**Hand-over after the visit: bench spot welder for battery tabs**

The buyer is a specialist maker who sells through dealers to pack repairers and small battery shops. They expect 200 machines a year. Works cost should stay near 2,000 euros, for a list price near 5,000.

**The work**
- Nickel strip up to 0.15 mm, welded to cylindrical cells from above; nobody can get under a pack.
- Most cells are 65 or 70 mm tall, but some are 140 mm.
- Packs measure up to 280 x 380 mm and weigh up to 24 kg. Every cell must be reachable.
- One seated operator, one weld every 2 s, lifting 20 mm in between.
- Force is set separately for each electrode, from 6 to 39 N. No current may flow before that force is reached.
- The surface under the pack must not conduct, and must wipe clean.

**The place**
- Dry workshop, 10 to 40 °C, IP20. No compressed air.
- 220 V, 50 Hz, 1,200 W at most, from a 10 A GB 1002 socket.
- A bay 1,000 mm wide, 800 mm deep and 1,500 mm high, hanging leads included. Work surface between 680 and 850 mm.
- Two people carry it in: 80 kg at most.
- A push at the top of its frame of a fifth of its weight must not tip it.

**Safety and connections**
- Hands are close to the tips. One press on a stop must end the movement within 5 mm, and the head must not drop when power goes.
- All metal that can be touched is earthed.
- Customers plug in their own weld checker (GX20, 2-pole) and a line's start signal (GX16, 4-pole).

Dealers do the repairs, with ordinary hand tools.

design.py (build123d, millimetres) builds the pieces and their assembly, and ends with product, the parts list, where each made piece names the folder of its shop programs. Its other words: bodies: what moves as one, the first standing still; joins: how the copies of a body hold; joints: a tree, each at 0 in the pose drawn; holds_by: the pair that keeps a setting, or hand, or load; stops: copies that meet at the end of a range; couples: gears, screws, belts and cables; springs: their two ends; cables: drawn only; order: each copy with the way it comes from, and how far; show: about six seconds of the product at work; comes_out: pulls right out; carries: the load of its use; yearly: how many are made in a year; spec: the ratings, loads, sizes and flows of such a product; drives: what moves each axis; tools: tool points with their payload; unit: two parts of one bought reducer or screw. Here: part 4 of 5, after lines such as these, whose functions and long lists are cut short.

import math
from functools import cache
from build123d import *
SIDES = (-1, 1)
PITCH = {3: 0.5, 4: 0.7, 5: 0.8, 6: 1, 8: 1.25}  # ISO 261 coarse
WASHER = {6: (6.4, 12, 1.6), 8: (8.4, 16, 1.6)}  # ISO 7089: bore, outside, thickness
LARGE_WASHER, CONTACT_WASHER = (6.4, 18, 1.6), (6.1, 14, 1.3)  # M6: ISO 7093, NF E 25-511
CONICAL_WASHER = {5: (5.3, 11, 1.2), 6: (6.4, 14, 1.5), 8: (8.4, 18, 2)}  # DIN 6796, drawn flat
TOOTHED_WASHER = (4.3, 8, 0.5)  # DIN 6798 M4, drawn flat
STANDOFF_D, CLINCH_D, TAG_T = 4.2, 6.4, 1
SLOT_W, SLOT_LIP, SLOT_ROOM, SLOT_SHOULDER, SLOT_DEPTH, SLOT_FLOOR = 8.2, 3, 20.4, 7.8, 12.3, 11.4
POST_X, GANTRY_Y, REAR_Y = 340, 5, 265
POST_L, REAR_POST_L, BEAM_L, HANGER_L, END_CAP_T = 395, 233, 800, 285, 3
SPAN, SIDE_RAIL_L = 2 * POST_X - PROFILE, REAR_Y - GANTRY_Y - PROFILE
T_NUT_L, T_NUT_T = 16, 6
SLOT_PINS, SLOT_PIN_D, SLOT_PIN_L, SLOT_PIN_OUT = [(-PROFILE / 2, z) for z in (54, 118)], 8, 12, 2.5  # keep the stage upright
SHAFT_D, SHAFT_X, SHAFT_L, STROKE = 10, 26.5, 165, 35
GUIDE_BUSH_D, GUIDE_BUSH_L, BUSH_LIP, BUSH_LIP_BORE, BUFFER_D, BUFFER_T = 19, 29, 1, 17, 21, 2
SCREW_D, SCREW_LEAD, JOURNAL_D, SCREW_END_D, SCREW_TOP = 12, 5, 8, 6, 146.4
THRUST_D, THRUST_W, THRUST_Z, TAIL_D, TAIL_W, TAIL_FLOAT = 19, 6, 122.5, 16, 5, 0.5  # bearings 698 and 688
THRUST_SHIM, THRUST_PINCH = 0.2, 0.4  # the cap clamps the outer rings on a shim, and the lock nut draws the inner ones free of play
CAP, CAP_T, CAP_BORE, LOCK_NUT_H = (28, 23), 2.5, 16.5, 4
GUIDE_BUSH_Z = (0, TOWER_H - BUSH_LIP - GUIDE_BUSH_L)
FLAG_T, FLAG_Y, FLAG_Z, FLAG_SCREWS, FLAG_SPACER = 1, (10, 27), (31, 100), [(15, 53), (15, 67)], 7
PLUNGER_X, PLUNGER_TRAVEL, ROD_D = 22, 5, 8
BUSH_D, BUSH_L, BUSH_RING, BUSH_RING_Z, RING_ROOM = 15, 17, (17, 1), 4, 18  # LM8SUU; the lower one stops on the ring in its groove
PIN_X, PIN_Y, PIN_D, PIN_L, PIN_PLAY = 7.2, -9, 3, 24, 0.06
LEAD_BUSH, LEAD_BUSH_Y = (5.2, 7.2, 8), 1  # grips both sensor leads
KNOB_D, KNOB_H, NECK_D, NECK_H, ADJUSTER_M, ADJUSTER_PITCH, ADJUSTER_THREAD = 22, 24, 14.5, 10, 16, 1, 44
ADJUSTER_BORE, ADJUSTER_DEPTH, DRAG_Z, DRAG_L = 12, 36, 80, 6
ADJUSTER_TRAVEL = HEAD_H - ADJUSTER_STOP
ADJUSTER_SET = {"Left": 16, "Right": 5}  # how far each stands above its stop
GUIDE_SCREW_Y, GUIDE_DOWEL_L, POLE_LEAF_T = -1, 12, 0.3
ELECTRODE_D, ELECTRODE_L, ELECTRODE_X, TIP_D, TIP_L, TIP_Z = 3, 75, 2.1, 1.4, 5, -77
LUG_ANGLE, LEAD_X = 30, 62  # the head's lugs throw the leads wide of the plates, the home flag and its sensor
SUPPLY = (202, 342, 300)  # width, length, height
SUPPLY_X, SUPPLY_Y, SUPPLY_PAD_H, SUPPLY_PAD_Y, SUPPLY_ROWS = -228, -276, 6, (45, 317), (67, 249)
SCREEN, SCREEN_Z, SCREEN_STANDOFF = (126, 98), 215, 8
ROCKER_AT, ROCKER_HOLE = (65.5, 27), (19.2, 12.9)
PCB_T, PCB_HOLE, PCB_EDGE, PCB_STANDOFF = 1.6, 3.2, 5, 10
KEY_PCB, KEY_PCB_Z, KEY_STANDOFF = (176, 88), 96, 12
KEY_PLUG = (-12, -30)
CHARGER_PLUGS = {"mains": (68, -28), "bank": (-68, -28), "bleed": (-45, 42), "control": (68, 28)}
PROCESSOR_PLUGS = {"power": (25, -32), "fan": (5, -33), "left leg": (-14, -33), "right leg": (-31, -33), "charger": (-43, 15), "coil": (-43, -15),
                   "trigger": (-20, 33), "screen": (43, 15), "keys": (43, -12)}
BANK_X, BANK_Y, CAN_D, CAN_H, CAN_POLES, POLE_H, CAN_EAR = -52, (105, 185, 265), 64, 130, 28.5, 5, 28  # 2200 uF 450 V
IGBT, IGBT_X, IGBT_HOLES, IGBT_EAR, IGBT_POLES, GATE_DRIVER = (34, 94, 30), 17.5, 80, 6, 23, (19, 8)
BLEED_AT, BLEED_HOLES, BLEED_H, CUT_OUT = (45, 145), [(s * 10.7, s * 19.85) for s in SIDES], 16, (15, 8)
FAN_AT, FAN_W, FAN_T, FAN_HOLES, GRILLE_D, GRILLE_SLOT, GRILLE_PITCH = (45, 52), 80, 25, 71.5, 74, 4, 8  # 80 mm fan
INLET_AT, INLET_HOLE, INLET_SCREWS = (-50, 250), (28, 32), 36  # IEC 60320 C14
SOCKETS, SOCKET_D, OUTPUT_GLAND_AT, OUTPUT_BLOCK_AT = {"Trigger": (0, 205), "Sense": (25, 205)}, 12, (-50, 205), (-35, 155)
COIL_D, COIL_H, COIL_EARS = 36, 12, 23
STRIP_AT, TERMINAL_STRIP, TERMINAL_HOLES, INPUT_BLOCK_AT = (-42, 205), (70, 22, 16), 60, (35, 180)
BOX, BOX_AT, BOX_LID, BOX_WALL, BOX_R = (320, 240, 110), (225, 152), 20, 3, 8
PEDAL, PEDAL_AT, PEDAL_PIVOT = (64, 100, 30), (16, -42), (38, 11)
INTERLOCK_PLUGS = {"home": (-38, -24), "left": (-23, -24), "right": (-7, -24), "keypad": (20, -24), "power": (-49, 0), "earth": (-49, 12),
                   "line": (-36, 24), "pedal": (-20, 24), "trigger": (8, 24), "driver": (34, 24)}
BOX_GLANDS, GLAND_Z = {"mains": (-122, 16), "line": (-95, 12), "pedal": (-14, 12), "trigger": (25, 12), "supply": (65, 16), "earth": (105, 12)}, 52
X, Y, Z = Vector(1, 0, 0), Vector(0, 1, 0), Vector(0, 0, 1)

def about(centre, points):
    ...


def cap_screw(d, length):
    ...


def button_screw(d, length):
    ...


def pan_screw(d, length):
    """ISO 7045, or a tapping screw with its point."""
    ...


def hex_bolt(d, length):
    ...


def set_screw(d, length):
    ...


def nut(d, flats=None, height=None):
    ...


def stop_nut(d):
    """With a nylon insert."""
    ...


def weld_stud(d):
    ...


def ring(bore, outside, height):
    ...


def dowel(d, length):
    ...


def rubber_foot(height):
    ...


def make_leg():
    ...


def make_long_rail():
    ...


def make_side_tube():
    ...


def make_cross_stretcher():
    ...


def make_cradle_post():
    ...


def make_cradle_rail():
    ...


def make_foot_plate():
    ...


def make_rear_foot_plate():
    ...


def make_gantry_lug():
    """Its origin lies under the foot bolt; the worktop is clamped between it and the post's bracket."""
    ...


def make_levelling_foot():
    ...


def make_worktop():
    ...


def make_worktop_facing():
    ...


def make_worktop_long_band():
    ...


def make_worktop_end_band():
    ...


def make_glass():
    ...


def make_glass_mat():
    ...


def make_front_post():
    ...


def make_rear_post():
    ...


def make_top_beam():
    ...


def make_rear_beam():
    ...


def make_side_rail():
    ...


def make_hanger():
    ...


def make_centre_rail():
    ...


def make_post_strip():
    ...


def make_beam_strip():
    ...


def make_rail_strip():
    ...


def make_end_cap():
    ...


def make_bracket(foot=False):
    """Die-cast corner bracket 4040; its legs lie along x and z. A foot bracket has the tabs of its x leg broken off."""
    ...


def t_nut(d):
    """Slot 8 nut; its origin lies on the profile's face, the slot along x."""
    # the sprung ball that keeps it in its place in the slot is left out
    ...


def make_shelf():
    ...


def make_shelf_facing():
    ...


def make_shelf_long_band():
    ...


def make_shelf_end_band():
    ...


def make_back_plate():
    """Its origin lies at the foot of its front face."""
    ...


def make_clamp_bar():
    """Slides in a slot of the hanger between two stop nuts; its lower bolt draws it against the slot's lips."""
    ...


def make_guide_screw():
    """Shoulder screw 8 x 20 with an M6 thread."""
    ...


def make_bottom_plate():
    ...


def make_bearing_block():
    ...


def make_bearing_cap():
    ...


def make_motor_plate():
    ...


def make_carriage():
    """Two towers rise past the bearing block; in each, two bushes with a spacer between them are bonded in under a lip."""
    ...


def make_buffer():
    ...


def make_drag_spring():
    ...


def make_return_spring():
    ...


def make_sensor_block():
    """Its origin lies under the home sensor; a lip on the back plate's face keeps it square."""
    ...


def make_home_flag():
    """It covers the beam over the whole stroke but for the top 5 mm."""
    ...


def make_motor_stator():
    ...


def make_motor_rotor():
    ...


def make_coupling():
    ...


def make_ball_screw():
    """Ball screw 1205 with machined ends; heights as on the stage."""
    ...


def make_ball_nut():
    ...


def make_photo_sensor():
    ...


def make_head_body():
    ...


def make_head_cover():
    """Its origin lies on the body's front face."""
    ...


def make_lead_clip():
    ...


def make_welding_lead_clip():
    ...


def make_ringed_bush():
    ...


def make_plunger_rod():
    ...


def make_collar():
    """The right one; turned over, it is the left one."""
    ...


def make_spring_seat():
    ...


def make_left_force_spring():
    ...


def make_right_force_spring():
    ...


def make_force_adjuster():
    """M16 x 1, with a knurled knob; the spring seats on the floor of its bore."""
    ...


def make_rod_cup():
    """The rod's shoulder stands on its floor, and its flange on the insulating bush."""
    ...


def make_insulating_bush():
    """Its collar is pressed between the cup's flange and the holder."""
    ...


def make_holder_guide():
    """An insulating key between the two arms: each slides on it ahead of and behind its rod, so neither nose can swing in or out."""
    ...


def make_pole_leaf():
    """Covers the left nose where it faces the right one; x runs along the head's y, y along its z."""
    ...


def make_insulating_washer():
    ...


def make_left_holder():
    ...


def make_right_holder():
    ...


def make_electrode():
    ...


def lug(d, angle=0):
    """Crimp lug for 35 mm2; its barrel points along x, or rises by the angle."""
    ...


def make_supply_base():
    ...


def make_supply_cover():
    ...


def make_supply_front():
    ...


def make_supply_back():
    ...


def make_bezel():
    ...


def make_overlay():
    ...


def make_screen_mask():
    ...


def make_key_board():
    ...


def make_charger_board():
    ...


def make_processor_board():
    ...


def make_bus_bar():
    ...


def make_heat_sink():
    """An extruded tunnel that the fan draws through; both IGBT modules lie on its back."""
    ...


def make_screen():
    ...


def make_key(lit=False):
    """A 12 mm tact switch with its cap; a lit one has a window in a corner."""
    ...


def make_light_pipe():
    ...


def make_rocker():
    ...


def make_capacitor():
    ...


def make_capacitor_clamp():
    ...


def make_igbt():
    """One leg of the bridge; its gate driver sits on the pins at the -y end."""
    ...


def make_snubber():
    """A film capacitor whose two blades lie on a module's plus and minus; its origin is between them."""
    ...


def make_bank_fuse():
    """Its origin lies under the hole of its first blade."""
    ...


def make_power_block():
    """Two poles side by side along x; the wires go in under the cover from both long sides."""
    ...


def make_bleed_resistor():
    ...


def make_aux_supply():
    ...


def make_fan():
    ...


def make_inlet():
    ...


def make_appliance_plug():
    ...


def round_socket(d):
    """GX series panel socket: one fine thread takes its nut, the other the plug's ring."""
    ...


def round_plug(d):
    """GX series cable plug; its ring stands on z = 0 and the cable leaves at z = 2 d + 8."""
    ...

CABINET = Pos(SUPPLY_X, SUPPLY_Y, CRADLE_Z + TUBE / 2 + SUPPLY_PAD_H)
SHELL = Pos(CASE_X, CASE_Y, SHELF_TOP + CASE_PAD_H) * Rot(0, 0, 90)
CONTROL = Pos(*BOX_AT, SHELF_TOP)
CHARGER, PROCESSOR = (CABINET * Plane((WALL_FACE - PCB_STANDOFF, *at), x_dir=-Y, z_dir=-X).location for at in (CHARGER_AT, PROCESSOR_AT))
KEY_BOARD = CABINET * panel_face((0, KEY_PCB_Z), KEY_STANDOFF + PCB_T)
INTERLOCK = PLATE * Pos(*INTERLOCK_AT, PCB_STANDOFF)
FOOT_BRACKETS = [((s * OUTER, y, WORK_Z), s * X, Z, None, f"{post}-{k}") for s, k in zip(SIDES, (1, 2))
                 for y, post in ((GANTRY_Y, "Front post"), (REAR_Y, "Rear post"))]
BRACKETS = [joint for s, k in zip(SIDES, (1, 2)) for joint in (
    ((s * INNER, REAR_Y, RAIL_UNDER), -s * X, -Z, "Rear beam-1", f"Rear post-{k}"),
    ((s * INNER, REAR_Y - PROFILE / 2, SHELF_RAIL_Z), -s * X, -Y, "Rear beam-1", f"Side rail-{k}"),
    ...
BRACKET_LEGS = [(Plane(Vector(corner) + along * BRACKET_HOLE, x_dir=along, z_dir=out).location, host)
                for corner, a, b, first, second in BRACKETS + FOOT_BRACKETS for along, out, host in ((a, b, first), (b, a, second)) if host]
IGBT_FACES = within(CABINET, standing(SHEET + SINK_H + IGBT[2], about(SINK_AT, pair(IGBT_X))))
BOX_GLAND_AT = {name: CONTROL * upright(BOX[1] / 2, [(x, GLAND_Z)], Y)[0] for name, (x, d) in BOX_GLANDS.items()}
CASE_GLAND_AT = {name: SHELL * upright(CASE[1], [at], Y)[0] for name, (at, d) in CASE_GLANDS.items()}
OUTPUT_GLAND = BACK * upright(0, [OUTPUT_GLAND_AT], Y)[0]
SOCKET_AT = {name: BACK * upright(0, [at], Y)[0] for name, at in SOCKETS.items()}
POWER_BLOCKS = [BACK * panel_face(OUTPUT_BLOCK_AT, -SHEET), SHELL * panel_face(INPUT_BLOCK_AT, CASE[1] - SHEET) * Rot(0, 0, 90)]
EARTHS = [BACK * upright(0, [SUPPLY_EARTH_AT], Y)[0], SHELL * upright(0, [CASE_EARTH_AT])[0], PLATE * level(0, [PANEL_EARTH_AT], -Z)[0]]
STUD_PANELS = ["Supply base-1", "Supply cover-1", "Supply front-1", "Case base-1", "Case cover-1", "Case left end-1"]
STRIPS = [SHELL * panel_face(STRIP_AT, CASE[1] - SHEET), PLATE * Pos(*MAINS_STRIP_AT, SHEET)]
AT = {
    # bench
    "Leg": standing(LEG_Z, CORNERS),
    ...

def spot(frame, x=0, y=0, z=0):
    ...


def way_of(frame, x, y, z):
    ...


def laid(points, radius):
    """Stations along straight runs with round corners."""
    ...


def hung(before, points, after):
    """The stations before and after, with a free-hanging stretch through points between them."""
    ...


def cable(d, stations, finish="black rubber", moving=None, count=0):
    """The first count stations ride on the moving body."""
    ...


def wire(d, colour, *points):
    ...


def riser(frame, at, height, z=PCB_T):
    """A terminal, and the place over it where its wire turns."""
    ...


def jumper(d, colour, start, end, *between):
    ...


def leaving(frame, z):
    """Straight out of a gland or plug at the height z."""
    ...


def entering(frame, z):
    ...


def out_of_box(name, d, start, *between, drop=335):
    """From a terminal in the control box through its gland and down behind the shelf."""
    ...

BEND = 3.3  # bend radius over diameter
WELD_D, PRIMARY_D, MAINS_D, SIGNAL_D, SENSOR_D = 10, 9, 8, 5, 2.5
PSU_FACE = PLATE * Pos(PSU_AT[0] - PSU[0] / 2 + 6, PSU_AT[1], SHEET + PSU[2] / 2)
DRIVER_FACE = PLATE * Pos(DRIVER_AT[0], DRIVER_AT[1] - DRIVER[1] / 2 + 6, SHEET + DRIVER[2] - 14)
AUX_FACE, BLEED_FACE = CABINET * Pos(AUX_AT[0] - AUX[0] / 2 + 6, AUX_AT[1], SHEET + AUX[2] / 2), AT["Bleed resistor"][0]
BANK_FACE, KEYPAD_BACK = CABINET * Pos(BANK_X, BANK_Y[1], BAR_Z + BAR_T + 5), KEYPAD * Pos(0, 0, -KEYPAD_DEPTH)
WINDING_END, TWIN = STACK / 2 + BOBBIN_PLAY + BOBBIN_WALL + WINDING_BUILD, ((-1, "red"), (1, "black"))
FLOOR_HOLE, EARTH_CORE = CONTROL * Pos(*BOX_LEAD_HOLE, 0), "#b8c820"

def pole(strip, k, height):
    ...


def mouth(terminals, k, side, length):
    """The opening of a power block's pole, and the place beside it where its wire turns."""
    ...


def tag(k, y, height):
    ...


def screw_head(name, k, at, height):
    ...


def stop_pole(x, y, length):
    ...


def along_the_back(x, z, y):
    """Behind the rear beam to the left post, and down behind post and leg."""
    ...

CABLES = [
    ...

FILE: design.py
    cable(SIGNAL_D, hung(out_of_box("pedal", SIGNAL_D, riser(INTERLOCK, INTERLOCK_PLUGS["pedal"], 32),
                                    spot(CONTROL, BOX_GLANDS["pedal"][0], 74, GLAND_Z), drop=348),
                         [(211, 348, 880), (174, 348, 831), (146, 348, 775), (152, 348, 590), (109, 352, 530), (68, 366, 497), (52, 346, 506),
                          (74, 340, 540), (108, 346, 585), (114, 348, 752), (111, 348, 827), (94, 348, 884),
                          (99, 350, 960), (160, 345, 1050), (236, 305, 1108), (252, 235, 1121)], [(spot(AT["Pedal"][0], 0, PEDAL[1] / 2, 10), -Y)])),
    cable(SIGNAL_D, out_of_box("trigger", SIGNAL_D, riser(INTERLOCK, INTERLOCK_PLUGS["trigger"], 32),
                               spot(CONTROL, BOX_GLANDS["trigger"][0], 74, GLAND_Z), drop=316)[:-1]
          + laid([spot(BOX_GLAND_AT["trigger"], z=44) - Z * 30, *along_the_back(BOX_AT[0] + BOX_GLANDS["trigger"][0], 972, 316),
                  spot(SOCKET_AT["Trigger"], z=110), spot(SOCKET_AT["Trigger"], z=34)], BEND * SIGNAL_D)[1:]),
    cable(MAINS_D, out_of_box("supply", MAINS_D, [spot(STRIPS[1], 20, TERMINAL_STRIP[1] / 2, 12)], drop=326)[:-1]  # feed cord
          + laid([spot(BOX_GLAND_AT["supply"], z=54) - Z * 40, *along_the_back(BOX_AT[0] + BOX_GLANDS["supply"][0], 958, 326),
                  spot(AT["Appliance plug"][0], z=120), spot(AT["Appliance plug"][0], z=45)], BEND * MAINS_D)[1:]),
    # primary cable, its spare length coiled over the case's corner
    cable(PRIMARY_D, hung(leaving(CASE_GLAND_AT["primary"], -8) + leaving(CASE_GLAND_AT["primary"], 26),
                          [(-414, 99, 1050), (-434, 101, 1084), (-402, 108, 1138), (-374, 120, 1196), (-367, 112, 1248), (-354, 68, 1280),
                           (-343, 36, 1242), (-352, 38, 1190), (-394, 58, 1132), (-412, 110, 1090), (-392, 200, 1095), (-358, 290, 1075)],
                          laid([(-POST_X - 8, 338, 990), (-POST_X - 8, 338, 640), spot(OUTPUT_GLAND, z=130), spot(OUTPUT_GLAND, z=-8)],
                               BEND * PRIMARY_D))),
    # sense lead
    cable(SIGNAL_D, hung(laid([*pole(STRIPS[0], -2, 20), spot(CASE_GLAND_AT["sense"], z=-28), spot(CASE_GLAND_AT["sense"], z=23)], BEND * SIGNAL_D),
                         [(-386, 82, 1150), (-382, 122, 1134), (-380, 200, 1118), (-366, 290, 1092)],
                         laid([(-POST_X - 8, 352, 990), (-POST_X - 8, 352, 690), spot(SOCKET_AT["Sense"], z=150), spot(SOCKET_AT["Sense"], z=34)],
                              BEND * SIGNAL_D))),
    # lead to an outside weld checker
    cable(SIGNAL_D, hung(laid([*pole(STRIPS[0], 0, 20), spot(CASE_GLAND_AT["checker"], z=-28), spot(CASE_GLAND_AT["checker"], z=23)],
                              BEND * SIGNAL_D),
                         [(-400, 96, 1160), (-418, 80, 1104), (-396, 66, 1076), (-375, 54, 1104), (-368, 62, 1200), (-360, 38, 1258),
                          (-328, 38, 1274), (-287, 45, 1281), (-250, 45, 1285), (-227, 44, 1266), (-246, 44, 1238), (-288, 46, 1209),
                          (-324, 47, 1192), (-322, 44, 1163), (-290, 41, 1153)], entering(AT["Checker plug"][0], 48))),
    # in the control box
    jumper(3, "brown", pole(STRIPS[1], -1, 44), stop_pole(-4, 4, 12), spot(CONTROL, 108, -40, 76)),
    jumper(3, "brown", pole(STRIPS[1], 1, 49), stop_pole(4, 4, 18), spot(CONTROL, 102, -50, 81)),
    jumper(4, "grey", pole(STRIPS[1], 0, 34), riser(PSU_FACE, (0, 35), 32, 0)),
    jumper(3, "red", riser(PSU_FACE, (0, -35), 32, 0), stop_pole(-4, -4, 26), spot(CONTROL, 70, -50, 60)),
    jumper(3, "red", stop_pole(4, -4, 12), riser(DRIVER_FACE, (-12, 0), 22, 0), spot(CONTROL, 100, -62, 54)),
    jumper(3, "black", riser(PSU_FACE, (0, -22), 26, 0), riser(DRIVER_FACE, (-20, 0), 22, 0)),
    jumper(3, "grey", riser(DRIVER_FACE, (-16, 0), 36, 0), riser(INTERLOCK, INTERLOCK_PLUGS["power"], 40)),
    jumper(4, "grey", riser(INTERLOCK, INTERLOCK_PLUGS["keypad"], 46), riser(KEYPAD_BACK, (-15, 24), -14, 0)),
    jumper(3, "grey", riser(DRIVER_FACE, (40, 0), 30, 0), riser(INTERLOCK, INTERLOCK_PLUGS["driver"], 38)),
    jumper(3, EARTH_CORE, pole(STRIPS[1], 2, 24), tag(3, -4, 30)),
    jumper(3, EARTH_CORE, tag(3, 4, 50), riser(AT["Stop earth tag"][0], (0, 13.5), 14, TAG_T), spot(CONTROL, 134, -40, 68)),
    jumper(2.5, EARTH_CORE, riser(INTERLOCK, INTERLOCK_PLUGS["earth"], 20), tag(3, 4, 30)),  # for pedal and line plug
    jumper(2.5, EARTH_CORE, riser(DRIVER_FACE, (-35, 0), 28, 0), tag(3, 4, 46)),  # for the motor's case
    # earth: from the mains strip to the gantry, and on to the bench
    wire(4, EARTH_CORE, *pole(STRIPS[1], 2, 55), spot(CONTROL, 70, 72, 77), spot(CONTROL, BOX_GLANDS["earth"][0], 78, GLAND_Z),
         *(spot(BOX_GLAND_AT["earth"], z=38) - Z * down for down in (0, 77)), spot(AT["Gantry earth tag"][0], 7, 0, TAG_T)),
    wire(4, EARTH_CORE, spot(AT["Gantry earth tag"][1], -7, 0, TAG_T), (POST_X, 292, 900), (POST_X, 292, 800), (345, 304, 760), (349, 304, 722),
         spot(AT["Bench earth tag"][0], z=TAG_T) + Z * 7),
    # in the supply
    wire(4, "grey", spot(AT["Mains inlet"][0], z=-45), spot(CABINET, INLET_AT[0], 36, INLET_AT[1]), spot(CABINET, INLET_AT[0], 36, ROCKER_AT[1]),
         spot(CABINET, ROCKER_AT[0] - 2, 36, ROCKER_AT[1]), spot(AT["Rocker"][0], -2, 0, -17)),
    jumper(3, "grey", riser(AT["Rocker"][0], (2, 0), -13, -17), riser(AUX_FACE, (0, -20), 40, 0), spot(CABINET, ROCKER_AT[0] + 2, 30, 55)),
    jumper(2.5, "brown", riser(AUX_FACE, (0, -8), 30, 0), riser(BLEED_FACE, (0, -4), 22, BLEED_H + CUT_OUT[1])),
    jumper(2.5, "brown", riser(BLEED_FACE, (0, 4), 60, BLEED_H + CUT_OUT[1]), riser(CHARGER, about(CHARGER_PLUGS["mains"], [(0, -4)])[0], 36)),
    jumper(2.5, "blue", riser(AUX_FACE, (0, 2), 60, 0), riser(CHARGER, about(CHARGER_PLUGS["mains"], [(0, 4)])[0], 44)),
    jumper(2.5, EARTH_CORE, riser(AT["Mains inlet"][0], (-8, 8), -14, -45), tag(1, 4, 58)),
    jumper(2.5, EARTH_CORE, riser(OUTPUT_GLAND, (0, 3), -18, -8), tag(1, -4, 26)),
    jumper(2.5, EARTH_CORE, tag(1, 4, 40), tag(5, 4, 20), spot(CABINET, -20, 220, 250)),
    jumper(2.5, EARTH_CORE, tag(1, -4, 70), tag(4, 4, 60)),
    jumper(2.5, EARTH_CORE, tag(4, -4, 36), tag(6, 4, 20)),
    jumper(3, "red", riser(AUX_FACE, (0, 18), 50, 0), riser(PROCESSOR, PROCESSOR_PLUGS["power"], 30)),
    jumper(3, "red", riser(CHARGER, CHARGER_PLUGS["bank"], 45), riser(BANK_FACE, (CAN_POLES / 2, 80), 25, 0)),
    jumper(3, "black", riser(CHARGER, CHARGER_PLUGS["bank"], 55), riser(BANK_FACE, (-CAN_POLES / 2, 80), 34, 0)),
    *(jumper(3, "white", riser(CHARGER, about(CHARGER_PLUGS["bleed"], [(-4 * s, 0)])[0], 56 - 3 * s), riser(BLEED_FACE, (0, 32 * s), 110 - 10 * s, 10.5),
             spot(CABINET, 34 + 3 * s, 200 + 10 * s, 175)) for s in SIDES),
    jumper(3, "grey", riser(CHARGER, CHARGER_PLUGS["control"], 35), riser(PROCESSOR, PROCESSOR_PLUGS["charger"], 35)),
    jumper(4, "red", screw_head("Fuse screw", 1, (0, 0), 16), screw_head("Pole screw", 1, (-2, 0), 40), spot(CABINET, 24, 215, 158)),
    jumper(4, "black", riser(BANK_FACE, (-CAN_POLES / 2, 0), 24, 0), screw_head("Pole screw", 2, (-2, 0), 46), spot(CABINET, 0, 232, 160)),
    *(jumper(4, colour, screw_head("Pole screw", k, (2, 0), 16), screw_head("Pole screw", k + 3, (0, 0), 16)) for k, colour in ((1, "red"), (2, "black"))),
    *(jumper(4, "blue", screw_head("Pole screw", 3 + 3 * k, (0, 0), 34 + 8 * k), mouth(POWER_BLOCKS[0], k, -1, 28 - 8 * k)) for k in range(2)),
    *(jumper(3, colour, riser(OUTPUT_GLAND, (0, 0), -11, -8), mouth(POWER_BLOCKS[0], k, 1, 12)) for k, (_, colour) in enumerate(TWIN)),
    *(jumper(3, "yellow", riser(face, (0, -(IGBT[1] + GATE_DRIVER[0]) / 2), 25, 0), riser(PROCESSOR, PROCESSOR_PLUGS[name], rise))
      for face, name, rise in zip(IGBT_FACES, ("left leg", "right leg"), (45, 58))),
    jumper(2.5, "grey", riser(SOCKET_AT["Sense"], (0, 0), -24, -14), riser(PROCESSOR, PROCESSOR_PLUGS["coil"], 66)),
    jumper(3, "grey", riser(SOCKET_AT["Trigger"], (0, 0), -30, -14), riser(PROCESSOR, PROCESSOR_PLUGS["trigger"], 60)),
    *(jumper(1.5, colour, riser(AT["Fan"][0], (36, 26 + s), 14, FAN_T), riser(PROCESSOR, about(PROCESSOR_PLUGS["fan"], [(-1.25 * s, 0)])[0], 20 + s),
             spot(CABINET, 76, 284, 110 + s)) for s, colour in TWIN),
    jumper(3, "grey", riser(AT["Screen"][0], (35, -15), -20, -8), riser(PROCESSOR, PROCESSOR_PLUGS["screen"], 35)),
    *(jumper(2.5, colour, riser(KEY_BOARD, about(KEY_PLUG, [(2.5 * s, 0)])[0], -28, 0),
             riser(PROCESSOR, about(PROCESSOR_PLUGS["keys"], [(0, 2.5 * s)])[0], 40 - 2 * s)) for s, colour in TWIN),
    # in the transformer case
    *(jumper(3, colour, riser(CASE_GLAND_AT["primary"], (0, 0), -11, -8), mouth(POWER_BLOCKS[1], k, 1, 12 + 8 * k), spot(SHELL, 2 - 8 * k, 254, 120))
      for k, (_, colour) in enumerate(TWIN)),
    *(jumper(3, "orange", [spot(AT["Primary"][k], 20 - 10 * k, y, 14) for y in (WINDING_END, 72)], mouth(POWER_BLOCKS[1], k, -1, 12 + 8 * k),
             spot(SHELL, 68 + 8 * k, 254, 110 + 25 * k)) for k in range(2)),
    wire(3, "orange", *(spot(AT["Primary"][k], -10, y, 14)
                        for k, y in ((0, WINDING_END), (0, 78), (1, 78), (1, WINDING_END)))),  # the primaries in series
    *(jumper(1.5, colour, riser(AT["Current coil"][0], (14, 2 * s), 170 + 2 * s, COIL_H), pole(STRIPS[0], k, 40))
      for (s, colour), k in zip(TWIN, (-1, 1))),
    jumper(2.5, EARTH_CORE, riser(CASE_GLAND_AT["primary"], (0, 3), -8, -8), tag(9, 4, 14)),
    jumper(2.5, EARTH_CORE, riser(CASE_GLAND_AT["checker"], (0, 3), -9, -8), tag(9, 4, 12)),  # for the checker plug
    jumper(2.5, EARTH_CORE, tag(9, -4, 16), riser(AT["Core earth tag"][0], (0, 6.5), 22, TAG_T)),
    jumper(2.5, EARTH_CORE, tag(9, 4, 20), tag(2, 4, 30), spot(SHELL, -80, 232, 150)),
    jumper(2.5, EARTH_CORE, tag(2, -4, 20), tag(7, 4, 40)),
    jumper(2.5, EARTH_CORE, tag(2, 4, 14), tag(8, 4, 20), spot(SHELL, -50, 40, 170)),
]


# ---------------------------------------------------------------- order of assembly

def copies(piece, *numbers):
    return [f"{piece}-{k}" for k in numbers or range(1, len(AT[piece]) + 1)]


def every(*pieces):
    return [name for piece in pieces for name in copies(piece)]


def put(names, way=Z, travel=60):
    return {"put": copies(names) if isinstance(names, str) else names, "from": list(way), "travel": travel}


def drive(piece, *numbers, travel=30):
    """Steps that bring copies in along their own axes."""
    ways = {}
    for name in copies(piece, *numbers):
        place = AT[piece][int(name.rpartition("-")[2]) - 1]
        ways.setdefault(tuple(round(v, 3) + 0 for v in way_of(place, 0, 0, 1)), []).append(name)
    return [put(names, way, travel) for way, names in ways.items()]


def aside(name, steps, way=Z, travel=100):
    """A group that is built aside and then brought in."""
    return [{"group": name, "steps": steps}, put(["@" + name], way, travel)]


def first(*names):
    return {"put": list(names)}


def with_nuts(host, along, length, way, more=(), then=()):
    """A profile with its slot nuts, which slide in from the end that along points to."""
    nuts = [("Bracket nut", k + 1) for k, (_, carrier) in enumerate(BRACKET_LEGS) if carrier == host] + list(more)
    nuts.sort(key=lambda nut: AT[nut[0]][nut[1] - 1].position.dot(along))
    return aside(host.lower(), [first(host), *(put(copies(*nut), along, length) for nut in nuts), *then], way, 60)


def brackets(fixed, member, ledge):
    """The brackets between a member and those that are fixed. A ledge is screwed on first, and the member is laid on it."""
    before, after = [], []
    for k, (_, a, b, *hosts) in enumerate(BRACKETS):
        if member in hosts and set(hosts) - {member} <= set(fixed):
            own = hosts.index(member)
            screws = [drive("Bracket screw", 2 * k + 1 + leg, travel=60) for leg in (1 - own, own)]
            early = ledge and own == 0 and b == -Z
            (before if early else after).extend([put([f"Bracket-{k + 1}"], (a + b).normalized(), 30), *screws[0]])
            after += screws[1]
    return before, after


def gantry(members):
    """Each member is screwed tight before the next one comes."""
    steps, fixed = [], [post for *_, post in FOOT_BRACKETS]
    for k, (_, a, b, _, post) in enumerate(FOOT_BRACKETS, 1):
        steps += [*with_nuts(post, Z, POST_L, Z, [("Gantry earth nut", 1)] if post == "Rear post-2" else []),
                  put([f"Foot bracket-{k}"], (a + b).normalized(), 30), *drive("Bracket screw", 2 * len(BRACKETS) + k, travel=60),
                  *drive("Foot bolt", k, travel=90), *drive("Foot bolt washer", k), *drive("Foot bolt nut", k)]
    for member, along, length, way, *more in members:
        before, after = brackets(fixed, member, way == Z)
        steps += [*before, *with_nuts(member, along, length, way, *more), *after]
        fixed.append(member)
    return steps


def slab(name):
    return [first(f"{name}-1"), put(f"{name} facing"), *(put(copies(f"{name} end band", k + 1), s * X) for k, s in enumerate(SIDES)),
            *(put(copies(f"{name} long band", k + 1), s * Y) for k, s in enumerate(SIDES))]


def earthed(k):
    """Earth point k: the screws come first, then the studs."""
    post = drive("Earth screw", k) if k <= len(EARTHS) else drive("Panel stud", k - len(EARTHS))
    return [*post, *drive("Earth washer", k), *drive("Earth tag", k), *drive("Earth nut", k)]


def power_block(k):
    return [*drive("Power block", k), *drive("Power block screw", 2 * k - 1, 2 * k), *drive("Power block nut", 2 * k - 1, 2 * k)]


def unit(*pieces, k=1):
    return [f"{piece}-{k}" for piece in pieces]


BENCH_STEPS = [
    first("Leg-1"), put(copies("Side tube", 1, 3), Y), put(["Leg-2"], Y), put("Long rail", X), put("Cross stretcher", X), put("Cradle rail", X),
    put(copies("Side tube", 5, 6)), put("Cradle post", X),
    put(copies("Leg", 3, 4), X), put(copies("Side tube", 2, 4), X), put(every("Foot plate", "Rear foot plate"), -Z, 10),
    put(copies("Gantry lug", 1, 2), -X, 10), put(copies("Gantry lug", 3, 4), X, 10), *drive("Earth stud"),
    *(step for k in range(1, 5) for step in aside(f"foot {k}", [first(f"Levelling foot-{k}"), put([f"Foot nut-{k}"])], -Z, 40)),
    *aside("worktop", slab("Worktop")), *drive("Worktop screw", travel=50), *drive("Bench earth tag"), *drive("Earth stud nut")]

STAGE_STEPS = [
    first("Back plate-1"), put("Slot pin", Y), put("Bottom plate", -Y), *drive("Plate dowel", 1, 2), *drive("Plate screw", 1, 2),
    put(copies("Buffer", 1, 2)),
    *aside("carriage", [first("Carriage-1"), put(copies("Carriage bush", 3, 4), -Z, 90), put("Bush spacer", -Z),
                        put(copies("Carriage bush", 1, 2), -Z), put(unit("Ball screw", "Ball nut"), Z, 130), *drive("Ball nut screw", travel=60),
                        put(unit("Tail bearing outer", "Tail bearing inner"), -Z, 20),
                        *drive("Anchor pin", 1), *drive("Flag spacer"), put("Home flag", -X), *drive("Flag screw")], Z, 170),
    put("Bearing block", Z, 60), *drive("Plate dowel", 3, 4), *drive("Plate screw", 3, 4),
    put(unit("Thrust bearing outer", "Thrust bearing inner")), put("Thrust shim"), put(unit("Thrust bearing outer", "Thrust bearing inner", k=2)),
    put("Bearing cap"), *drive("Cap screw"), *drive("Lock nut"), put("Return spring", Z, 120), *drive("Anchor pin", 2),
    put("Clamp bar", Y), *drive("Clamp washer"), *drive("Clamp screw"), *drive("Drag spring"), *drive("Guide screw"),
    put("Guide shaft", Z, 170), *drive("Shaft screw", 1, 2),
    *aside("motor plate", [first("Motor plate-1"), put(copies("Buffer", 3, 4), -Z)], Z, 60), *drive("Plate dowel", 5, 6),
    *drive("Plate screw", 5, 6), *drive("Shaft screw", 3, 4),
    *aside("motor", [first(*unit("Motor stator", "Motor rotor")), put("Coupling", -Z)], Z, 60), *drive("Motor screw", travel=60),
    put("Sensor block", -X), *drive("Sensor block screw"), put("Home sensor", Y), *drive("Home sensor screw")]

HANGER_STEPS = [
    *drive("Stop screw", 3, 4), *aside("stage", STAGE_STEPS, -Z, 240),  # the lower stops are tightened with the stage pushed up
    *(step for k in (1, 2) for step in aside(f"lower stop {k}", [first(f"Stop nut-{k}"), *drive("Stop screw", k)], -Z, 40))]

GANTRY_STEPS = [
    *gantry([("Rear beam-1", X, SPAN, Z),
             *((f"Side rail-{k}", Y, SIDE_RAIL_L, Z, [("Shelf nut", 2 * k - 1), ("Shelf nut", 2 * k)]) for k in (1, 2)),
             ("Top beam-1", X, BEAM_L, Z), ("Hanger-1", -Z, HANGER_L, -Y, [("Stop nut", 3), ("Stop nut", 4)], HANGER_STEPS),
             ("Centre rail-1", Y, SIDE_RAIL_L, Z, [("Clip nut", 1), ("Clip nut", 2)], [*drive("Welding lead clip"), *drive("Clip screw")])]),
    put("Post strip", -Y, 10), put(["Beam strip-1"], -Y, 10), put(["Beam strip-2"], Z, 10), put(["Rail strip-1"], X, 10),
    put(["Rail strip-2"], -X, 10), *drive("End cap"),
    *drive("Contact washer"), *drive("Gantry earth tag", 1), *drive("Gantry earth tag", 2), *drive("Gantry earth screw")]

HEAD_STEPS = [
    *aside("head body", [first("Head body-1"), put("Plunger bush", -Z), put("Ringed bush", -Z), *drive("Lead bush"), put("Guide dowel", -Z),
                         put("Holder guide", -Z), *drive("Holder guide screw", travel=45)], -Y), *drive("Head screw", travel=45),
    *(step for k in (1, 2) for step in aside(f"collar {k}", [first(f"Collar-{k}"), put([f"Collar pin-{k}"])], -Y, 40)),
    *(step for k in (1, 2) for step in aside(f"rod {k}", [first(f"Plunger rod-{k}"), put([f"Spring seat-{k}"])], Z, 140)),
    *drive("Collar screw"), put(unit("Left force spring", "Right force spring")), put("Force adjuster"), *drive("Drag screw"), *drive("Force sensor"),
    *drive("Force sensor screw"), *drive("Lead clip"), *drive("Lead clip screw"),
    *drive("Head earth washer"), *drive("Head earth tag"), *drive("Head earth screw"), put("Head cover", -Y), *drive("Head cover screw"),
    put("Rod cup", -Z, 45), put("Insulating bush", -Z, 45),
    *(step for k, side in enumerate(ADJUSTER_SET, 1) for step in aside(f"{side.lower()} holder", [
        first(f"{side} holder-1"), put([f"Electrode-{k}"], -Z, ELECTRODE_L), *drive("Jaw screw", 2 * k - 1, 2 * k),
        *[put("Pole leaf", X, 10)] * (side == "Left")], -Z, 60)),
    put("Insulating washer", -Z, 20), *drive("Holder washer"), *drive("Holder spring washer"), *drive("Holder nut"),
    *drive("Head lug"), *drive("Lug washer"), *drive("Lug screw")]

SUPPLY_STEPS = [
    first("Supply base-1"), *earthed(4), *drive("Board standoff"), put(unit("Charger board", "Processor board"), -X), *drive("Board screw"),
    put("Auxiliary supply", Z, SUPPLY[2]), *drive("Auxiliary supply screw"), put("Bleed resistor", Z, 40),
    *aside("weld switch", [first("Heat sink-1"), put("IGBT"), *drive("IGBT screw"), put("Snubber"), *drive("Pole screw")], Y, 180),
    put("Capacitor clamp"), *drive("Floor screw"), *drive("Floor nut"), put("Capacitor"), put("Bus bar"),
    *aside("fuse", [first("Bank fuse-1"), *drive("Fuse screw"), *drive("Fuse nut")], Z, 30), *drive("Bus bar screw"),
    *aside("front panel", [first("Supply front-1"), *earthed(6), *drive("Screen standoff"), *drive("Key standoff"), put("Overlay", -Y),
                           put("Screen mask", -Y), put("Bezel", -Y), *drive("Bezel screw"), *drive("Light pipe"), *drive("Rocker"),
                           put("Screen", Y), *drive("Screen screw"),
                           *aside("keys", [first("Key board-1"), put(every("Key", "Reset key", "Weld key"), -Y)], Y), *drive("Key board screw")], -Y),
    *aside("back panel", [first("Supply back-1"), *drive("Fan"), *drive("Fan screw"), *drive("Mains inlet", travel=60), *drive("Inlet screw"),
                          *(step for name in SOCKETS for piece in ("socket", "socket nut") for step in drive(f"{name} {piece}")),
                          *drive("Large gland", 4), *drive("Large gland nut", 4), *power_block(1), *earthed(1)], Y),
    *drive("Supply base screw"), *aside("supply cover", [first("Supply cover-1"), *earthed(5)], Z, 310), *drive("Supply cover screw"),
    put("Supply foot", -Z)]

CASE_STEPS = [
    first("Case base-1"), *earthed(7), put("Grommet"), put("Current coil"), *drive("Current coil screw"), *drive("Current coil nut"),
    *aside("transformer", [
        first("E stack-1"), *aside("lower coil", [first("Bobbin-1"), {"put": ["Primary-1"], "in_place": "wound"}]), put(["Secondary turn-1"]),
        put("Separator"), put("Turn link"), put(["Secondary turn-2"]),
        *aside("upper coil", [first("Bobbin-2"), {"put": ["Primary-2"], "in_place": "wound"}]), put("I stack"),
        *(step for k, way in ((1, X), (2, -X))
          for step in aside(f"core frame {k}", [first(f"Core frame-{k}"), *drive("Core foot nut", k, k + 2)], way, 80)),
        *drive("Core bolt", travel=110), *drive("Core earth tag"), *drive("Core nut"),
        *drive("Link bolt"), put("Transformer lug"), *drive("Terminal bolt"), *drive("Terminal washer"), *drive("Terminal nut")], Z, 260),
    *drive("Core foot screw"),
    *aside("right end", [first("Case right end-1"), *earthed(2)], X),
    *aside("left end", [first("Case left end-1"), *earthed(9), *drive("Large gland", 1), *drive("Large gland nut", 1), *drive("Small gland", 1, 2),
                        *drive("Small gland nut", 1, 2), *drive("Terminal strip"), *drive("Terminal strip screw"), *drive("Terminal strip nut"),
                        *power_block(2)], -X),
    *drive("Case base screw"), *aside("case cover", [first("Case cover-1"), *earthed(8)], Z, 260), *drive("Case cover screw"), put("Case foot", -Z)]

CONTROL_STEPS = [
    *aside("control box", [
        first("Control box-1"), put(unit("Keypad case", "Keypad face", "Keypad screen") + copies("Keypad key"), -Y),
        put(unit("Stop button", "Stop knob"), X), *drive("Stop earth tag", travel=45), *drive("Stop button nut", travel=45),
        *drive("Large gland", 2, 3), *drive("Large gland nut", 2, 3), *drive("Small gland", 3, 4, 5, 6), *drive("Small gland nut", 3, 4, 5, 6),
        *drive("Lead gland"), *drive("Lead gland nut")]),
    *drive("Shelf screw", travel=40), *drive("Box bolt washer"), *drive("Box bolt", travel=40), *drive("Box screw"),
    *aside("mounting plate", [first("Mounting plate-1"), *earthed(3), *drive("Interlock standoff"), put("Motor supply"),
                              *drive("Motor supply screw"), put("Stepper driver"), *drive("Driver screw"),
                              *drive("Mains strip"), *drive("Mains strip screw"), put("Interlock board"), *drive("Interlock screw")]),
    *drive("Mounting plate screw"), put("Box lid"), *drive("Lid screw"), put(unit("Pedal base", "Pedal treadle"))]

ORDER = [
    *BENCH_STEPS, *GANTRY_STEPS, *HEAD_STEPS, *aside("shelf", slab("Shelf"), Y, 300), *CONTROL_STEPS,
    *aside("transformer case", CASE_STEPS, Z, 200), *aside("supply", SUPPLY_STEPS, -Y, 400), put("Glass mat", -Y, 620), put("Glass", -Y, 620),
    *drive("Appliance plug"), *drive("Sense plug"), *drive("Trigger plug"), put("Checker plug", Z, 200), put("Line plug"),
    put(every("Mains plug", "Plug pin", "Earth pin"))]


# ---------------------------------------------------------------- the product

def made(name, material, finish, **more):
    return {"folder": name.lower().replace(" ", "_"), "material": material, "finish": finish, **more}


def bought(name, finish=None, grams=None, **more):
    return {key: value for key, value in {"bought": name, "finish": finish, "grams": grams, **more}.items() if value}


def thread(male, d, start, end, pitch=None, at=(0, 0)):
    return {"male": male, "d": d, "pitch": pitch or PITCH[d], "from": [*at, start], "to": [*at, end]}


def onto(names, host, how):
    return [[name, host, how] for name in names]


def each_to_each(names, hosts, how):
    return [[name, host, how] for name, host in zip(names, hosts)]


def plunger(k, side):
    return unit("Plunger rod", "Collar", "Collar pin", "Collar screw", "Spring seat", "Rod cup", "Insulating bush", "Insulating washer",
                "Holder washer", "Holder spring washer", "Holder nut", "Electrode", "Head lug", "Lug washer", "Lug screw", k=k) + [
        f"{side} holder-1", f"{side} force spring-1", *copies("Jaw screw", 2 * k - 1, 2 * k)] + copies("Pole leaf") * (side == "Left")


STEEL, SHEET_STEEL, CORE_STEEL, BRASS, LAMINATE = "mild steel S235", "steel DC01", "electrical steel M270-35A", "brass C360", "phenolic laminate"
ALUMINIUM, EXTRUSION = "aluminium 6061-T6", "aluminium 6063-T6"
BENCH_PAINT, SUPPLY_PAINT, CASE_PAINT, BAND_GREY, BOX_GREY = "#b9b9b1 paint", "#bdbdbb paint", "#dededa paint", "#c8c8c6 plastic", "#e0e0dc plastic"
ANODISED, BLACK_ANODISED, BLACK = "#e2e2e6 anodised aluminium", "#1c1c20 anodised aluminium", "black plastic"
STEPPER, BALL_SET = "NEMA 23 stepper motor 57 x 56, 1.2 N m, 2.8 A, earth terminal on its case", "ball screw 1205 with flanged nut SFS1205"
CONTROLLER, STOP_SWITCH = "single-axis stepper controller 72 x 72, 24 V 2 W", "latching stop button 22 mm, 2 NC, 250 V 10 A"
FOOT_SWITCH, WALL_PLUG = "foot switch 100 x 64, 250 V 10 A, with earth terminal", "three-pin mains plug 250 V 10 A"

CORNER_BRACKET = bought("corner bracket 4040 with break-off tabs, slot 8", "#d2d2d0 paint", 42, material="aluminium A380")
SLOT_NUT_M6 = bought("spring-ball slot nut M6, slot 8", "zinc steel", 13, threads=[thread(False, 6, -SLOT_LIP, -SLOT_LIP - T_NUT_T)])
EARTH_TAG_M6 = bought("earth ring terminal M6", "tin", 1, material="copper")
PHOTO_SENSOR = bought("slotted photo sensor PM-U25, 24 V 15 mA, NPN, light-on and dark-on outputs", BLACK, 3)

WELDS = [
    *(join for k in (1, 2) for leg in (k, k + 2) for join in onto([f"Long rail-{k}"], f"Leg-{leg}", "weld")),
    *(join for k in range(1, 5) for leg in ((1, 2) if k % 2 else (3, 4)) for join in onto([f"Side tube-{k}"], f"Leg-{leg}", "weld")),
    *onto(copies("Side tube", 3, 4), "Cross stretcher-1", "weld"),
    *each_to_each(every("Foot plate", "Rear foot plate"), copies("Leg", 1, 3, 2, 4), "weld"),
    *each_to_each(copies("Gantry lug"), ["Side tube-1", "Leg-2", "Side tube-2", "Leg-4"], "weld"),
    *(join for k in (1, 2) for join in onto([f"Leg-{k}", f"Cradle post-{k}", *copies("Side tube", 5, 6)], f"Cradle rail-{k}", "weld")),
    *each_to_each(copies("Cradle post"), copies("Long rail"), "weld"),  # MIG
    ["Earth stud-1", "Leg-4", "weld"], *each_to_each(copies("Panel stud"), STUD_PANELS, "weld")]  # stud gun; masked for the powder

JOINS = [
    *WELDS, *(join for name in ("Worktop", "Shelf")
              for join in onto(every(f"{name} facing", f"{name} long band", f"{name} end band"), f"{name}-1", "glue")),
    ["Glass mat-1", "Worktop facing-1", "rests"], ["Glass-1", "Glass mat-1", "rests"],
    *each_to_each(every("Post strip", "Rail strip"), every("Front post", "Side rail"), "snap"),
    *onto(copies("Beam strip"), "Top beam-1", "snap"), *onto(copies("End cap"), "Top beam-1", "press"),
    *onto(every("Plate dowel", "Slot pin"), "Back plate-1", "press"), *onto(copies("Buffer", 1, 2), "Bottom plate-1", "glue"),
    *onto(copies("Buffer", 3, 4), "Motor plate-1", "glue"),
    ["Tail bearing inner-1", "Ball screw-1", "press"],  # the journal is ground k5, and drawn at its nominal size
    ["Lock nut-1", "Ball screw-1", "glue"],  # threadlocker
    *onto(["Ball screw-1", "Motor rotor-1"], "Coupling-1", "clamp"),
    *onto(copies("Carriage bush"), "Carriage-1", "glue"),  # retaining compound, cured on two mandrels that stand in the bottom plate
    *onto(every("Plunger bush", "Ringed bush"), "Head body-1", "glue"),  # retaining compound, cured with a mandrel through each pair
    *onto(copies("Guide dowel"), "Head body-1", "press"),
    ["Pole leaf-1", "Left holder-1", "glue"],
    ["Anchor pin-1", "Carriage-1", "press"], ["Anchor pin-2", "Bearing block-1", "press"], ["Lead bush-1", "Head body-1", "press"],
    *each_to_each(copies("Collar pin"), copies("Collar"), "press"), *each_to_each(copies("Spring seat"), copies("Plunger rod"), "press"),
    *each_to_each(copies("Electrode"), every("Left holder", "Right holder"), "clamp"),
    *onto(every("Screen standoff", "Key standoff"), "Supply front-1", "press"), *onto(copies("Light pipe"), "Overlay-1", "glue"),
    *onto(copies("Board standoff"), "Supply base-1", "press"),
    ["Overlay-1", "Supply front-1", "glue"], ["Screen mask-1", "Overlay-1", "glue"], ["Rocker-1", "Supply front-1", "snap"],
    *onto(every("Key", "Reset key", "Weld key"), "Key board-1", "solder"),
    *each_to_each(copies("Capacitor"), copies("Capacitor clamp"), "clamp"),
    ["Appliance plug-1", "Mains inlet-1", "press"],  # held by the grip of its contacts
    *onto(copies("Supply foot"), "Supply base-1", "glue"), *each_to_each(copies("Supply foot"), copies("Side tube", 5, 6, 5, 6), "rests"),
    *onto(copies("Case foot"), "Case base-1", "glue"), *onto(copies("Case foot"), "Shelf facing-1", "rests"),
    *each_to_each(copies("Bobbin"), copies("Secondary turn"), "glue"), ["Bobbin-1", "E stack-1", "glue"],  # the transformer is dipped in varnish
    *onto(copies("Secondary turn"), "Separator-1", "glue"), *each_to_each(copies("Primary"), copies("Bobbin"), "linked"),
    *onto(copies("Grommet"), "Case base-1", "snap"), *each_to_each(copies("Core foot nut"), copies("Core frame", 1, 2, 1, 2), "press"),
    *onto(copies("Interlock standoff"), "Mounting plate-1", "press"), ["Keypad case-1", "Control box-1", "snap"],
    ["Pedal base-1", "Box lid-1", "rests"]]

HANDS = [(k, side, side.lower(), SIDES[k - 1] * PLUNGER_X) for k, side in enumerate(ADJUSTER_SET, 1)]
ADJUSTER_RANGE = {side: [-360 * up / ADJUSTER_PITCH, 360 * (ADJUSTER_TRAVEL - up) / ADJUSTER_PITCH] for side, up in ADJUSTER_SET.items()}
SHOW_HEIGHT, WELD_STROKE, SQUEEZE = 20, 29, 3


def weld_cycle(feed):
    down = {"feed": feed - SQUEEZE, "left plunger": SQUEEZE, "right plunger": SQUEEZE}
    return [{"move": {"feed": feed}, "seconds": 0.6}, {"move": down, "seconds": 0.3}, {"light": True, "seconds": 0.3},
            {"move": {"feed": feed, "left plunger": 0, "right plunger": 0}, "seconds": 0.3}]


if __name__ == "__main__":
    assembly = Compound(children=[
        *[at * make_leg() for at in AT["Leg"]],  # Leg
        *[at * make_long_rail() for at in AT["Long rail"]],  # Long rail
        *[at * make_side_tube() for at in AT["Side tube"]],  # Side tube
        *[at * make_cross_stretcher() for at in AT["Cross stretcher"]],  # Cross stretcher
        *[at * make_cradle_post() for at in AT["Cradle post"]],  # Cradle post
        *[at * make_cradle_rail() for at in AT["Cradle rail"]],  # Cradle rail
        *[at * make_foot_plate() for at in AT["Foot plate"]],  # Foot plate
        *[at * make_rear_foot_plate() for at in AT["Rear foot plate"]],  # Rear foot plate
        *[at * make_gantry_lug() for at in AT["Gantry lug"]],  # Gantry lug
        *[at * make_levelling_foot() for at in AT["Levelling foot"]],  # Levelling foot
        *[at * nut(8) for at in AT["Foot nut"]],  # Foot nut
        *[at * weld_stud(6) for at in AT["Earth stud"]],  # Earth stud
        *[at * ring(6.4, 14, TAG_T) for at in AT["Bench earth tag"]],  # Bench earth tag
        *[at * stop_nut(6) for at in AT["Earth stud nut"]],  # Earth stud nut
        *[at * make_worktop() for at in AT["Worktop"]],  # Worktop
        *[at * make_worktop_facing() for at in AT["Worktop facing"]],  # Worktop facing
        *[at * make_worktop_long_band() for at in AT["Worktop long band"]],  # Worktop long band
        *[at * make_worktop_end_band() for at in AT["Worktop end band"]],  # Worktop end band
        *[at * pan_screw(4.8, 16) for at in AT["Worktop screw"]],  # Worktop screw
        *[at * make_glass_mat() for at in AT["Glass mat"]],  # Glass mat
        *[at * make_glass() for at in AT["Glass"]],  # Glass
        *[at * make_front_post() for at in AT["Front post"]],  # Front post
        *[at * make_rear_post() for at in AT["Rear post"]],  # Rear post
        *[at * make_top_beam() for at in AT["Top beam"]],  # Top beam
        *[at * make_rear_beam() for at in AT["Rear beam"]],  # Rear beam
        *[at * make_side_rail() for at in AT["Side rail"]],  # Side rail
        *[at * make_centre_rail() for at in AT["Centre rail"]],  # Centre rail
        *[at * make_hanger() for at in AT["Hanger"]],  # Hanger
        *[at * make_bracket() for at in AT["Bracket"]],  # Bracket
        *[at * make_bracket(foot=True) for at in AT["Foot bracket"]],  # Foot bracket
        *[at * t_nut(8) for at in AT["Bracket nut"]],  # Bracket nut
        *[at * cap_screw(8, 16) for at in AT["Bracket screw"]],  # Bracket screw
        *[at * cap_screw(8, 45) for at in AT["Foot bolt"]],  # Foot bolt
        *[at * ring(*WASHER[8]) for at in AT["Foot bolt washer"]],  # Foot bolt washer
        *[at * nut(8) for at in AT["Foot bolt nut"]],  # Foot bolt nut
        *[at * make_post_strip() for at in AT["Post strip"]],  # Post strip
        *[at * make_beam_strip() for at in AT["Beam strip"]],  # Beam strip
        *[at * make_rail_strip() for at in AT["Rail strip"]],  # Rail strip
        *[at * make_end_cap() for at in AT["End cap"]],  # End cap
        *[at * make_shelf() for at in AT["Shelf"]],  # Shelf
        *[at * make_shelf_facing() for at in AT["Shelf facing"]],  # Shelf facing
        *[at * make_shelf_long_band() for at in AT["Shelf long band"]],  # Shelf long band
        *[at * make_shelf_end_band() for at in AT["Shelf end band"]],  # Shelf end band
        *[at * t_nut(6) for at in AT["Shelf nut"]],  # Shelf nut
        *[at * button_screw(6, 30) for at in AT["Shelf screw"]],  # Shelf screw
        *[at * button_screw(6, 35) for at in AT["Box bolt"]],  # Box bolt
        *[at * ring(*WASHER[6]) for at in AT["Box bolt washer"]],  # Box bolt washer
        *[at * t_nut(6) for at in AT["Gantry earth nut"]],  # Gantry earth nut
        *[at * ring(*CONTACT_WASHER) for at in AT["Contact washer"]],  # Contact washer
        *[at * ring(6.4, 14, TAG_T) for at in AT["Gantry earth tag"]],  # Gantry earth tag
        *[at * button_screw(6, 12) for at in AT["Gantry earth screw"]],  # Gantry earth screw
        *[at * t_nut(6) for at in AT["Clip nut"]],  # Clip nut
        *[at * make_welding_lead_clip() for at in AT["Welding lead clip"]],  # Welding lead clip
        *[at * button_screw(6, 12) for at in AT["Clip screw"]],  # Clip screw
        *[at * t_nut(6) for at in AT["Stop nut"]],  # Stop nut
        *[at * set_screw(6, 10) for at in AT["Stop screw"]],  # Stop screw
        *[at * make_clamp_bar() for at in AT["Clamp bar"]],  # Clamp bar
        *[at * ring(*WASHER[6]) for at in AT["Clamp washer"]],  # Clamp washer
        *[at * hex_bolt(6, 20) for at in AT["Clamp screw"]],  # Clamp screw
        *[at * make_drag_spring() for at in AT["Drag spring"]],  # Drag spring
        *[at * make_guide_screw() for at in AT["Guide screw"]],  # Guide screw
        *[at * dowel(SLOT_PIN_D, SLOT_PIN_L) for at in AT["Slot pin"]],  # Slot pin
        *[at * make_back_plate() for at in AT["Back plate"]],  # Back plate
        *[at * make_bottom_plate() for at in AT["Bottom plate"]],  # Bottom plate
        *[at * make_bearing_block() for at in AT["Bearing block"]],  # Bearing block
        *[at * make_motor_plate() for at in AT["Motor plate"]],  # Motor plate
        *[at * cap_screw(4, 16) for at in AT["Plate screw"]],  # Plate screw
        *[at * dowel(4, 16) for at in AT["Plate dowel"]],  # Plate dowel
        *[at * dowel(SHAFT_D, SHAFT_L) for at in AT["Guide shaft"]],  # Guide shaft
        *[at * set_screw(4, 6) for at in AT["Shaft screw"]],  # Shaft screw
        *[at * make_buffer() for at in AT["Buffer"]],  # Buffer
        *[at * ring(11.1, TAIL_D, TAIL_W) for at in AT["Tail bearing"]],  # Tail bearing outer
        *[at * ring(JOURNAL_D, 10.6, TAIL_W) for at in AT["Tail bearing"]],  # Tail bearing inner
        *[at * ring(12, THRUST_D, THRUST_W) for at in AT["Thrust bearing"]],  # Thrust bearing outer
        *[at * ring(JOURNAL_D, 11.5, THRUST_W) for at in AT["Thrust bearing"]],  # Thrust bearing inner
        *[at * make_bearing_cap() for at in AT["Bearing cap"]],  # Bearing cap
        *[at * ring(13, THRUST_D - 0.1, THRUST_SHIM) for at in AT["Thrust shim"]],  # Thrust shim
        *[at * cap_screw(3, 8) for at in AT["Cap screw"]],  # Cap screw
        *[at * nut(8, height=LOCK_NUT_H) for at in AT["Lock nut"]],  # Lock nut
        *[at * make_coupling() for at in AT["Coupling"]],  # Coupling
        *[at * make_motor_stator() for at in AT["Motor"]],  # Motor stator
        *[at * make_motor_rotor() for at in AT["Motor"]],  # Motor rotor
        *[at * cap_screw(4, 12) for at in AT["Motor screw"]],  # Motor screw
        *[at * make_ball_screw() for at in AT["Ball screw"]],  # Ball screw
        *[at * make_ball_nut() for at in AT["Ball nut"]],  # Ball nut
        *[at * cap_screw(4, 16) for at in AT["Ball nut screw"]],  # Ball nut screw
        *[at * make_carriage() for at in AT["Carriage"]],  # Carriage
        *[at * ring(SHAFT_D + 0.03, GUIDE_BUSH_D, GUIDE_BUSH_L) for at in AT["Carriage bush"]],  # Carriage bush
        *[at * ring(16, 18, GUIDE_BUSH_Z[1] - GUIDE_BUSH_L) for at in AT["Bush spacer"]],  # Bush spacer
        *[at * make_return_spring() for at in AT["Return spring"]],  # Return spring
        *[at * dowel(3, 28) for at in AT["Anchor pin"]],  # Anchor pin
        *[at * make_sensor_block() for at in AT["Sensor block"]],  # Sensor block
        *[at * cap_screw(3, 16) for at in AT["Sensor block screw"]],  # Sensor block screw
        *[at * make_photo_sensor() for at in AT["Home sensor"]],  # Home sensor
        *[at * cap_screw(3, 12) for at in AT["Home sensor screw"]],  # Home sensor screw
        *[at * ring(3.2, 6, FLAG_SPACER) for at in AT["Flag spacer"]],  # Flag spacer
        *[at * make_home_flag() for at in AT["Home flag"]],  # Home flag
        *[at * cap_screw(3, 16) for at in AT["Flag screw"]],  # Flag screw
        *[at * make_head_body() for at in AT["Head body"]],  # Head body
        *[at * cap_screw(4, 16) for at in AT["Head screw"]],  # Head screw
        *[at * ring(ROD_D + 0.03, BUSH_D, BUSH_L) for at in AT["Plunger bush"]],  # Plunger bush
        *[at * make_ringed_bush() for at in AT["Ringed bush"]],  # Ringed bush
        *[at * make_plunger_rod() for at in AT["Plunger rod"]],  # Plunger rod
        *[at * make_collar() for at in AT["Collar"]],  # Collar
        *[at * dowel(PIN_D, PIN_L) for at in AT["Collar pin"]],  # Collar pin
        *[at * set_screw(4, 8) for at in AT["Collar screw"]],  # Collar screw
        *[at * make_spring_seat() for at in AT["Spring seat"]],  # Spring seat
        *[at * make_left_force_spring() for at in AT["Left force spring"]],  # Left force spring
        *[at * make_right_force_spring() for at in AT["Right force spring"]],  # Right force spring
        *[at * make_force_adjuster() for at in AT["Force adjuster"]],  # Force adjuster
        *[at * set_screw(4, DRAG_L) for at in AT["Drag screw"]],  # Drag screw
        *[at * ring(*LEAD_BUSH) for at in AT["Lead bush"]],  # Lead bush
        *[at * make_photo_sensor() for at in AT["Force sensor"]],  # Force sensor
        *[at * cap_screw(3, 10) for at in AT["Force sensor screw"]],  # Force sensor screw
        *[at * make_lead_clip() for at in AT["Lead clip"]],  # Lead clip
        *[at * pan_screw(3, 6) for at in AT["Lead clip screw"]],  # Lead clip screw
        *[at * ring(*TOOTHED_WASHER) for at in AT["Head earth washer"]],  # Head earth washer
        *[at * ring(4.3, 9, TAG_T) for at in AT["Head earth tag"]],  # Head earth tag
        *[at * pan_screw(4, 8) for at in AT["Head earth screw"]],  # Head earth screw
        *[at * make_head_cover() for at in AT["Head cover"]],  # Head cover
        *[at * button_screw(5, 10) for at in AT["Head cover screw"]],  # Head cover screw
        *[at * make_holder_guide() for at in AT["Holder guide"]],  # Holder guide
        *[at * dowel(PIN_D, GUIDE_DOWEL_L) for at in AT["Guide dowel"]],  # Guide dowel
        *[at * cap_screw(4, 16) for at in AT["Holder guide screw"]],  # Holder guide screw
        *[at * make_rod_cup() for at in AT["Rod cup"]],  # Rod cup
        *[at * make_insulating_bush() for at in AT["Insulating bush"]],  # Insulating bush
        *[at * make_insulating_washer() for at in AT["Insulating washer"]],  # Insulating washer
        *[at * ring(*LARGE_WASHER) for at in AT["Holder washer"]],  # Holder washer
        *[at * ring(*CONICAL_WASHER[6]) for at in AT["Holder spring washer"]],  # Holder spring washer
        *[at * stop_nut(6) for at in AT["Holder nut"]],  # Holder nut
        *[at * make_left_holder() for at in AT["Left holder"]],  # Left holder
        *[at * make_right_holder() for at in AT["Right holder"]],  # Right holder
        *[at * make_pole_leaf() for at in AT["Pole leaf"]],  # Pole leaf
        *[at * cap_screw(4, 16) for at in AT["Jaw screw"]],  # Jaw screw
        *[at * make_electrode() for at in AT["Electrode"]],  # Electrode
        *[at * lug(5, LUG_ANGLE) for at in AT["Head lug"]],  # Head lug
        *[at * ring(*CONICAL_WASHER[5]) for at in AT["Lug washer"]],  # Lug washer
        *[at * cap_screw(5, 12) for at in AT["Lug screw"]],  # Lug screw
        *[at * make_supply_base() for at in AT["Supply base"]],  # Supply base
        *[at * make_supply_cover() for at in AT["Supply cover"]],  # Supply cover
        *[at * make_supply_front() for at in AT["Supply front"]],  # Supply front
        *[at * make_supply_back() for at in AT["Supply back"]],  # Supply back
        *[at * pan_screw(3.9, 9.5) for at in AT["Supply base screw"]],  # Supply base screw
        *[at * pan_screw(3.9, 9.5) for at in AT["Supply cover screw"]],  # Supply cover screw
        *[at * rubber_foot(SUPPLY_PAD_H) for at in AT["Supply foot"]],  # Supply foot
        *[at * make_bezel() for at in AT["Bezel"]],  # Bezel
        *[at * pan_screw(2.9, 9.5) for at in AT["Bezel screw"]],  # Bezel screw
        *[at * make_overlay() for at in AT["Overlay"]],  # Overlay
        *[at * make_screen_mask() for at in AT["Screen mask"]],  # Screen mask
        *[at * make_screen() for at in AT["Screen"]],  # Screen
        *[at * ring(3, STANDOFF_D, SCREEN_STANDOFF) for at in AT["Screen standoff"]],  # Screen standoff
        *[at * pan_screw(3, 6) for at in AT["Screen screw"]],  # Screen screw
        *[at * make_key_board() for at in AT["Key board"]],  # Key board
        *[at * ring(3, STANDOFF_D, KEY_STANDOFF) for at in AT["Key standoff"]],  # Key standoff
        *[at * pan_screw(3, 6) for at in AT["Key board screw"]],  # Key board screw
        *[at * make_key() for at in AT["Key"]],  # Key
        *[at * make_key() for at in AT["Reset key"]],  # Reset key
        *[at * make_key(lit=True) for at in AT["Weld key"]],  # Weld key
        *[at * make_light_pipe() for at in AT["Light pipe"]],  # Light pipe
        *[at * make_rocker() for at in AT["Rocker"]],  # Rocker
        *[at * make_charger_board() for at in AT["Charger board"]],  # Charger board
        *[at * make_processor_board() for at in AT["Processor board"]],  # Processor board
        *[at * ring(3, STANDOFF_D, PCB_STANDOFF) for at in AT["Board standoff"]],  # Board standoff
        *[at * pan_screw(3, 6) for at in AT["Board screw"]],  # Board screw
        *[at * make_capacitor() for at in AT["Capacitor"]],  # Capacitor
        *[at * make_capacitor_clamp() for at in AT["Capacitor clamp"]],  # Capacitor clamp
        *[at * pan_screw(3, 10) for at in AT["Floor screw"]],  # Floor screw
        *[at * stop_nut(3) for at in AT["Floor nut"]],  # Floor nut
        *[at * make_bus_bar() for at in AT["Bus bar"]],  # Bus bar
        *[at * cap_screw(5, 10) for at in AT["Bus bar screw"]],  # Bus bar screw
        *[at * make_bank_fuse() for at in AT["Bank fuse"]],  # Bank fuse
        *[at * cap_screw(5, 10) for at in AT["Fuse screw"]],  # Fuse screw
        *[at * nut(5) for at in AT["Fuse nut"]],  # Fuse nut
        *[at * make_heat_sink() for at in AT["Heat sink"]],  # Heat sink
        *[at * make_igbt() for at in AT["IGBT"]],  # IGBT
        *[at * cap_screw(5, 16) for at in AT["IGBT screw"]],  # IGBT screw
        *[at * make_snubber() for at in AT["Snubber"]],  # Snubber
        *[at * cap_screw(5, 10) for at in AT["Pole screw"]],  # Pole screw
        *[at * make_bleed_resistor() for at in AT["Bleed resistor"]],  # Bleed resistor
        *[at * make_aux_supply() for at in AT["Auxiliary supply"]],  # Auxiliary supply
        *[at * pan_screw(3, 5) for at in AT["Auxiliary supply screw"]],  # Auxiliary supply screw
        *[at * make_fan() for at in AT["Fan"]],  # Fan
        *[at * pan_screw(4.8, 16) for at in AT["Fan screw"]],  # Fan screw
        *[at * make_inlet() for at in AT["Mains inlet"]],  # Mains inlet
        *[at * pan_screw(2.9, 9.5) for at in AT["Inlet screw"]],  # Inlet screw
        *[at * make_appliance_plug() for at in AT["Appliance plug"]],  # Appliance plug
        *[at * make_power_block() for at in AT["Power block"]],  # Power block
        *[at * pan_screw(4, 16) for at in AT["Power block screw"]],  # Power block screw
        *[at * nut(4) for at in AT["Power block nut"]],  # Power block nut
        *[at * round_socket(12) for at in AT["Sense socket"]],  # Sense socket
        *[at * nut(12, 15, 3) for at in AT["Sense socket nut"]],  # Sense socket nut
        *[at * round_plug(12) for at in AT["Sense plug"]],  # Sense plug
        *[at * round_socket(12) for at in AT["Trigger socket"]],  # Trigger socket
        *[at * nut(12, 15, 3) for at in AT["Trigger socket nut"]],  # Trigger socket nut
        *[at * round_plug(12) for at in AT["Trigger plug"]],  # Trigger plug
        *[at * pan_screw(4, 10) for at in AT["Earth screw"]],  # Earth screw
        *[at * weld_stud(4) for at in AT["Panel stud"]],  # Panel stud
        *[at * ring(*TOOTHED_WASHER) for at in AT["Earth washer"]],  # Earth washer
        *[at * ring(4.3, 9, TAG_T) for at in AT["Earth tag"]],  # Earth tag
        *[at * nut(4) for at in AT["Earth nut"]],  # Earth nut
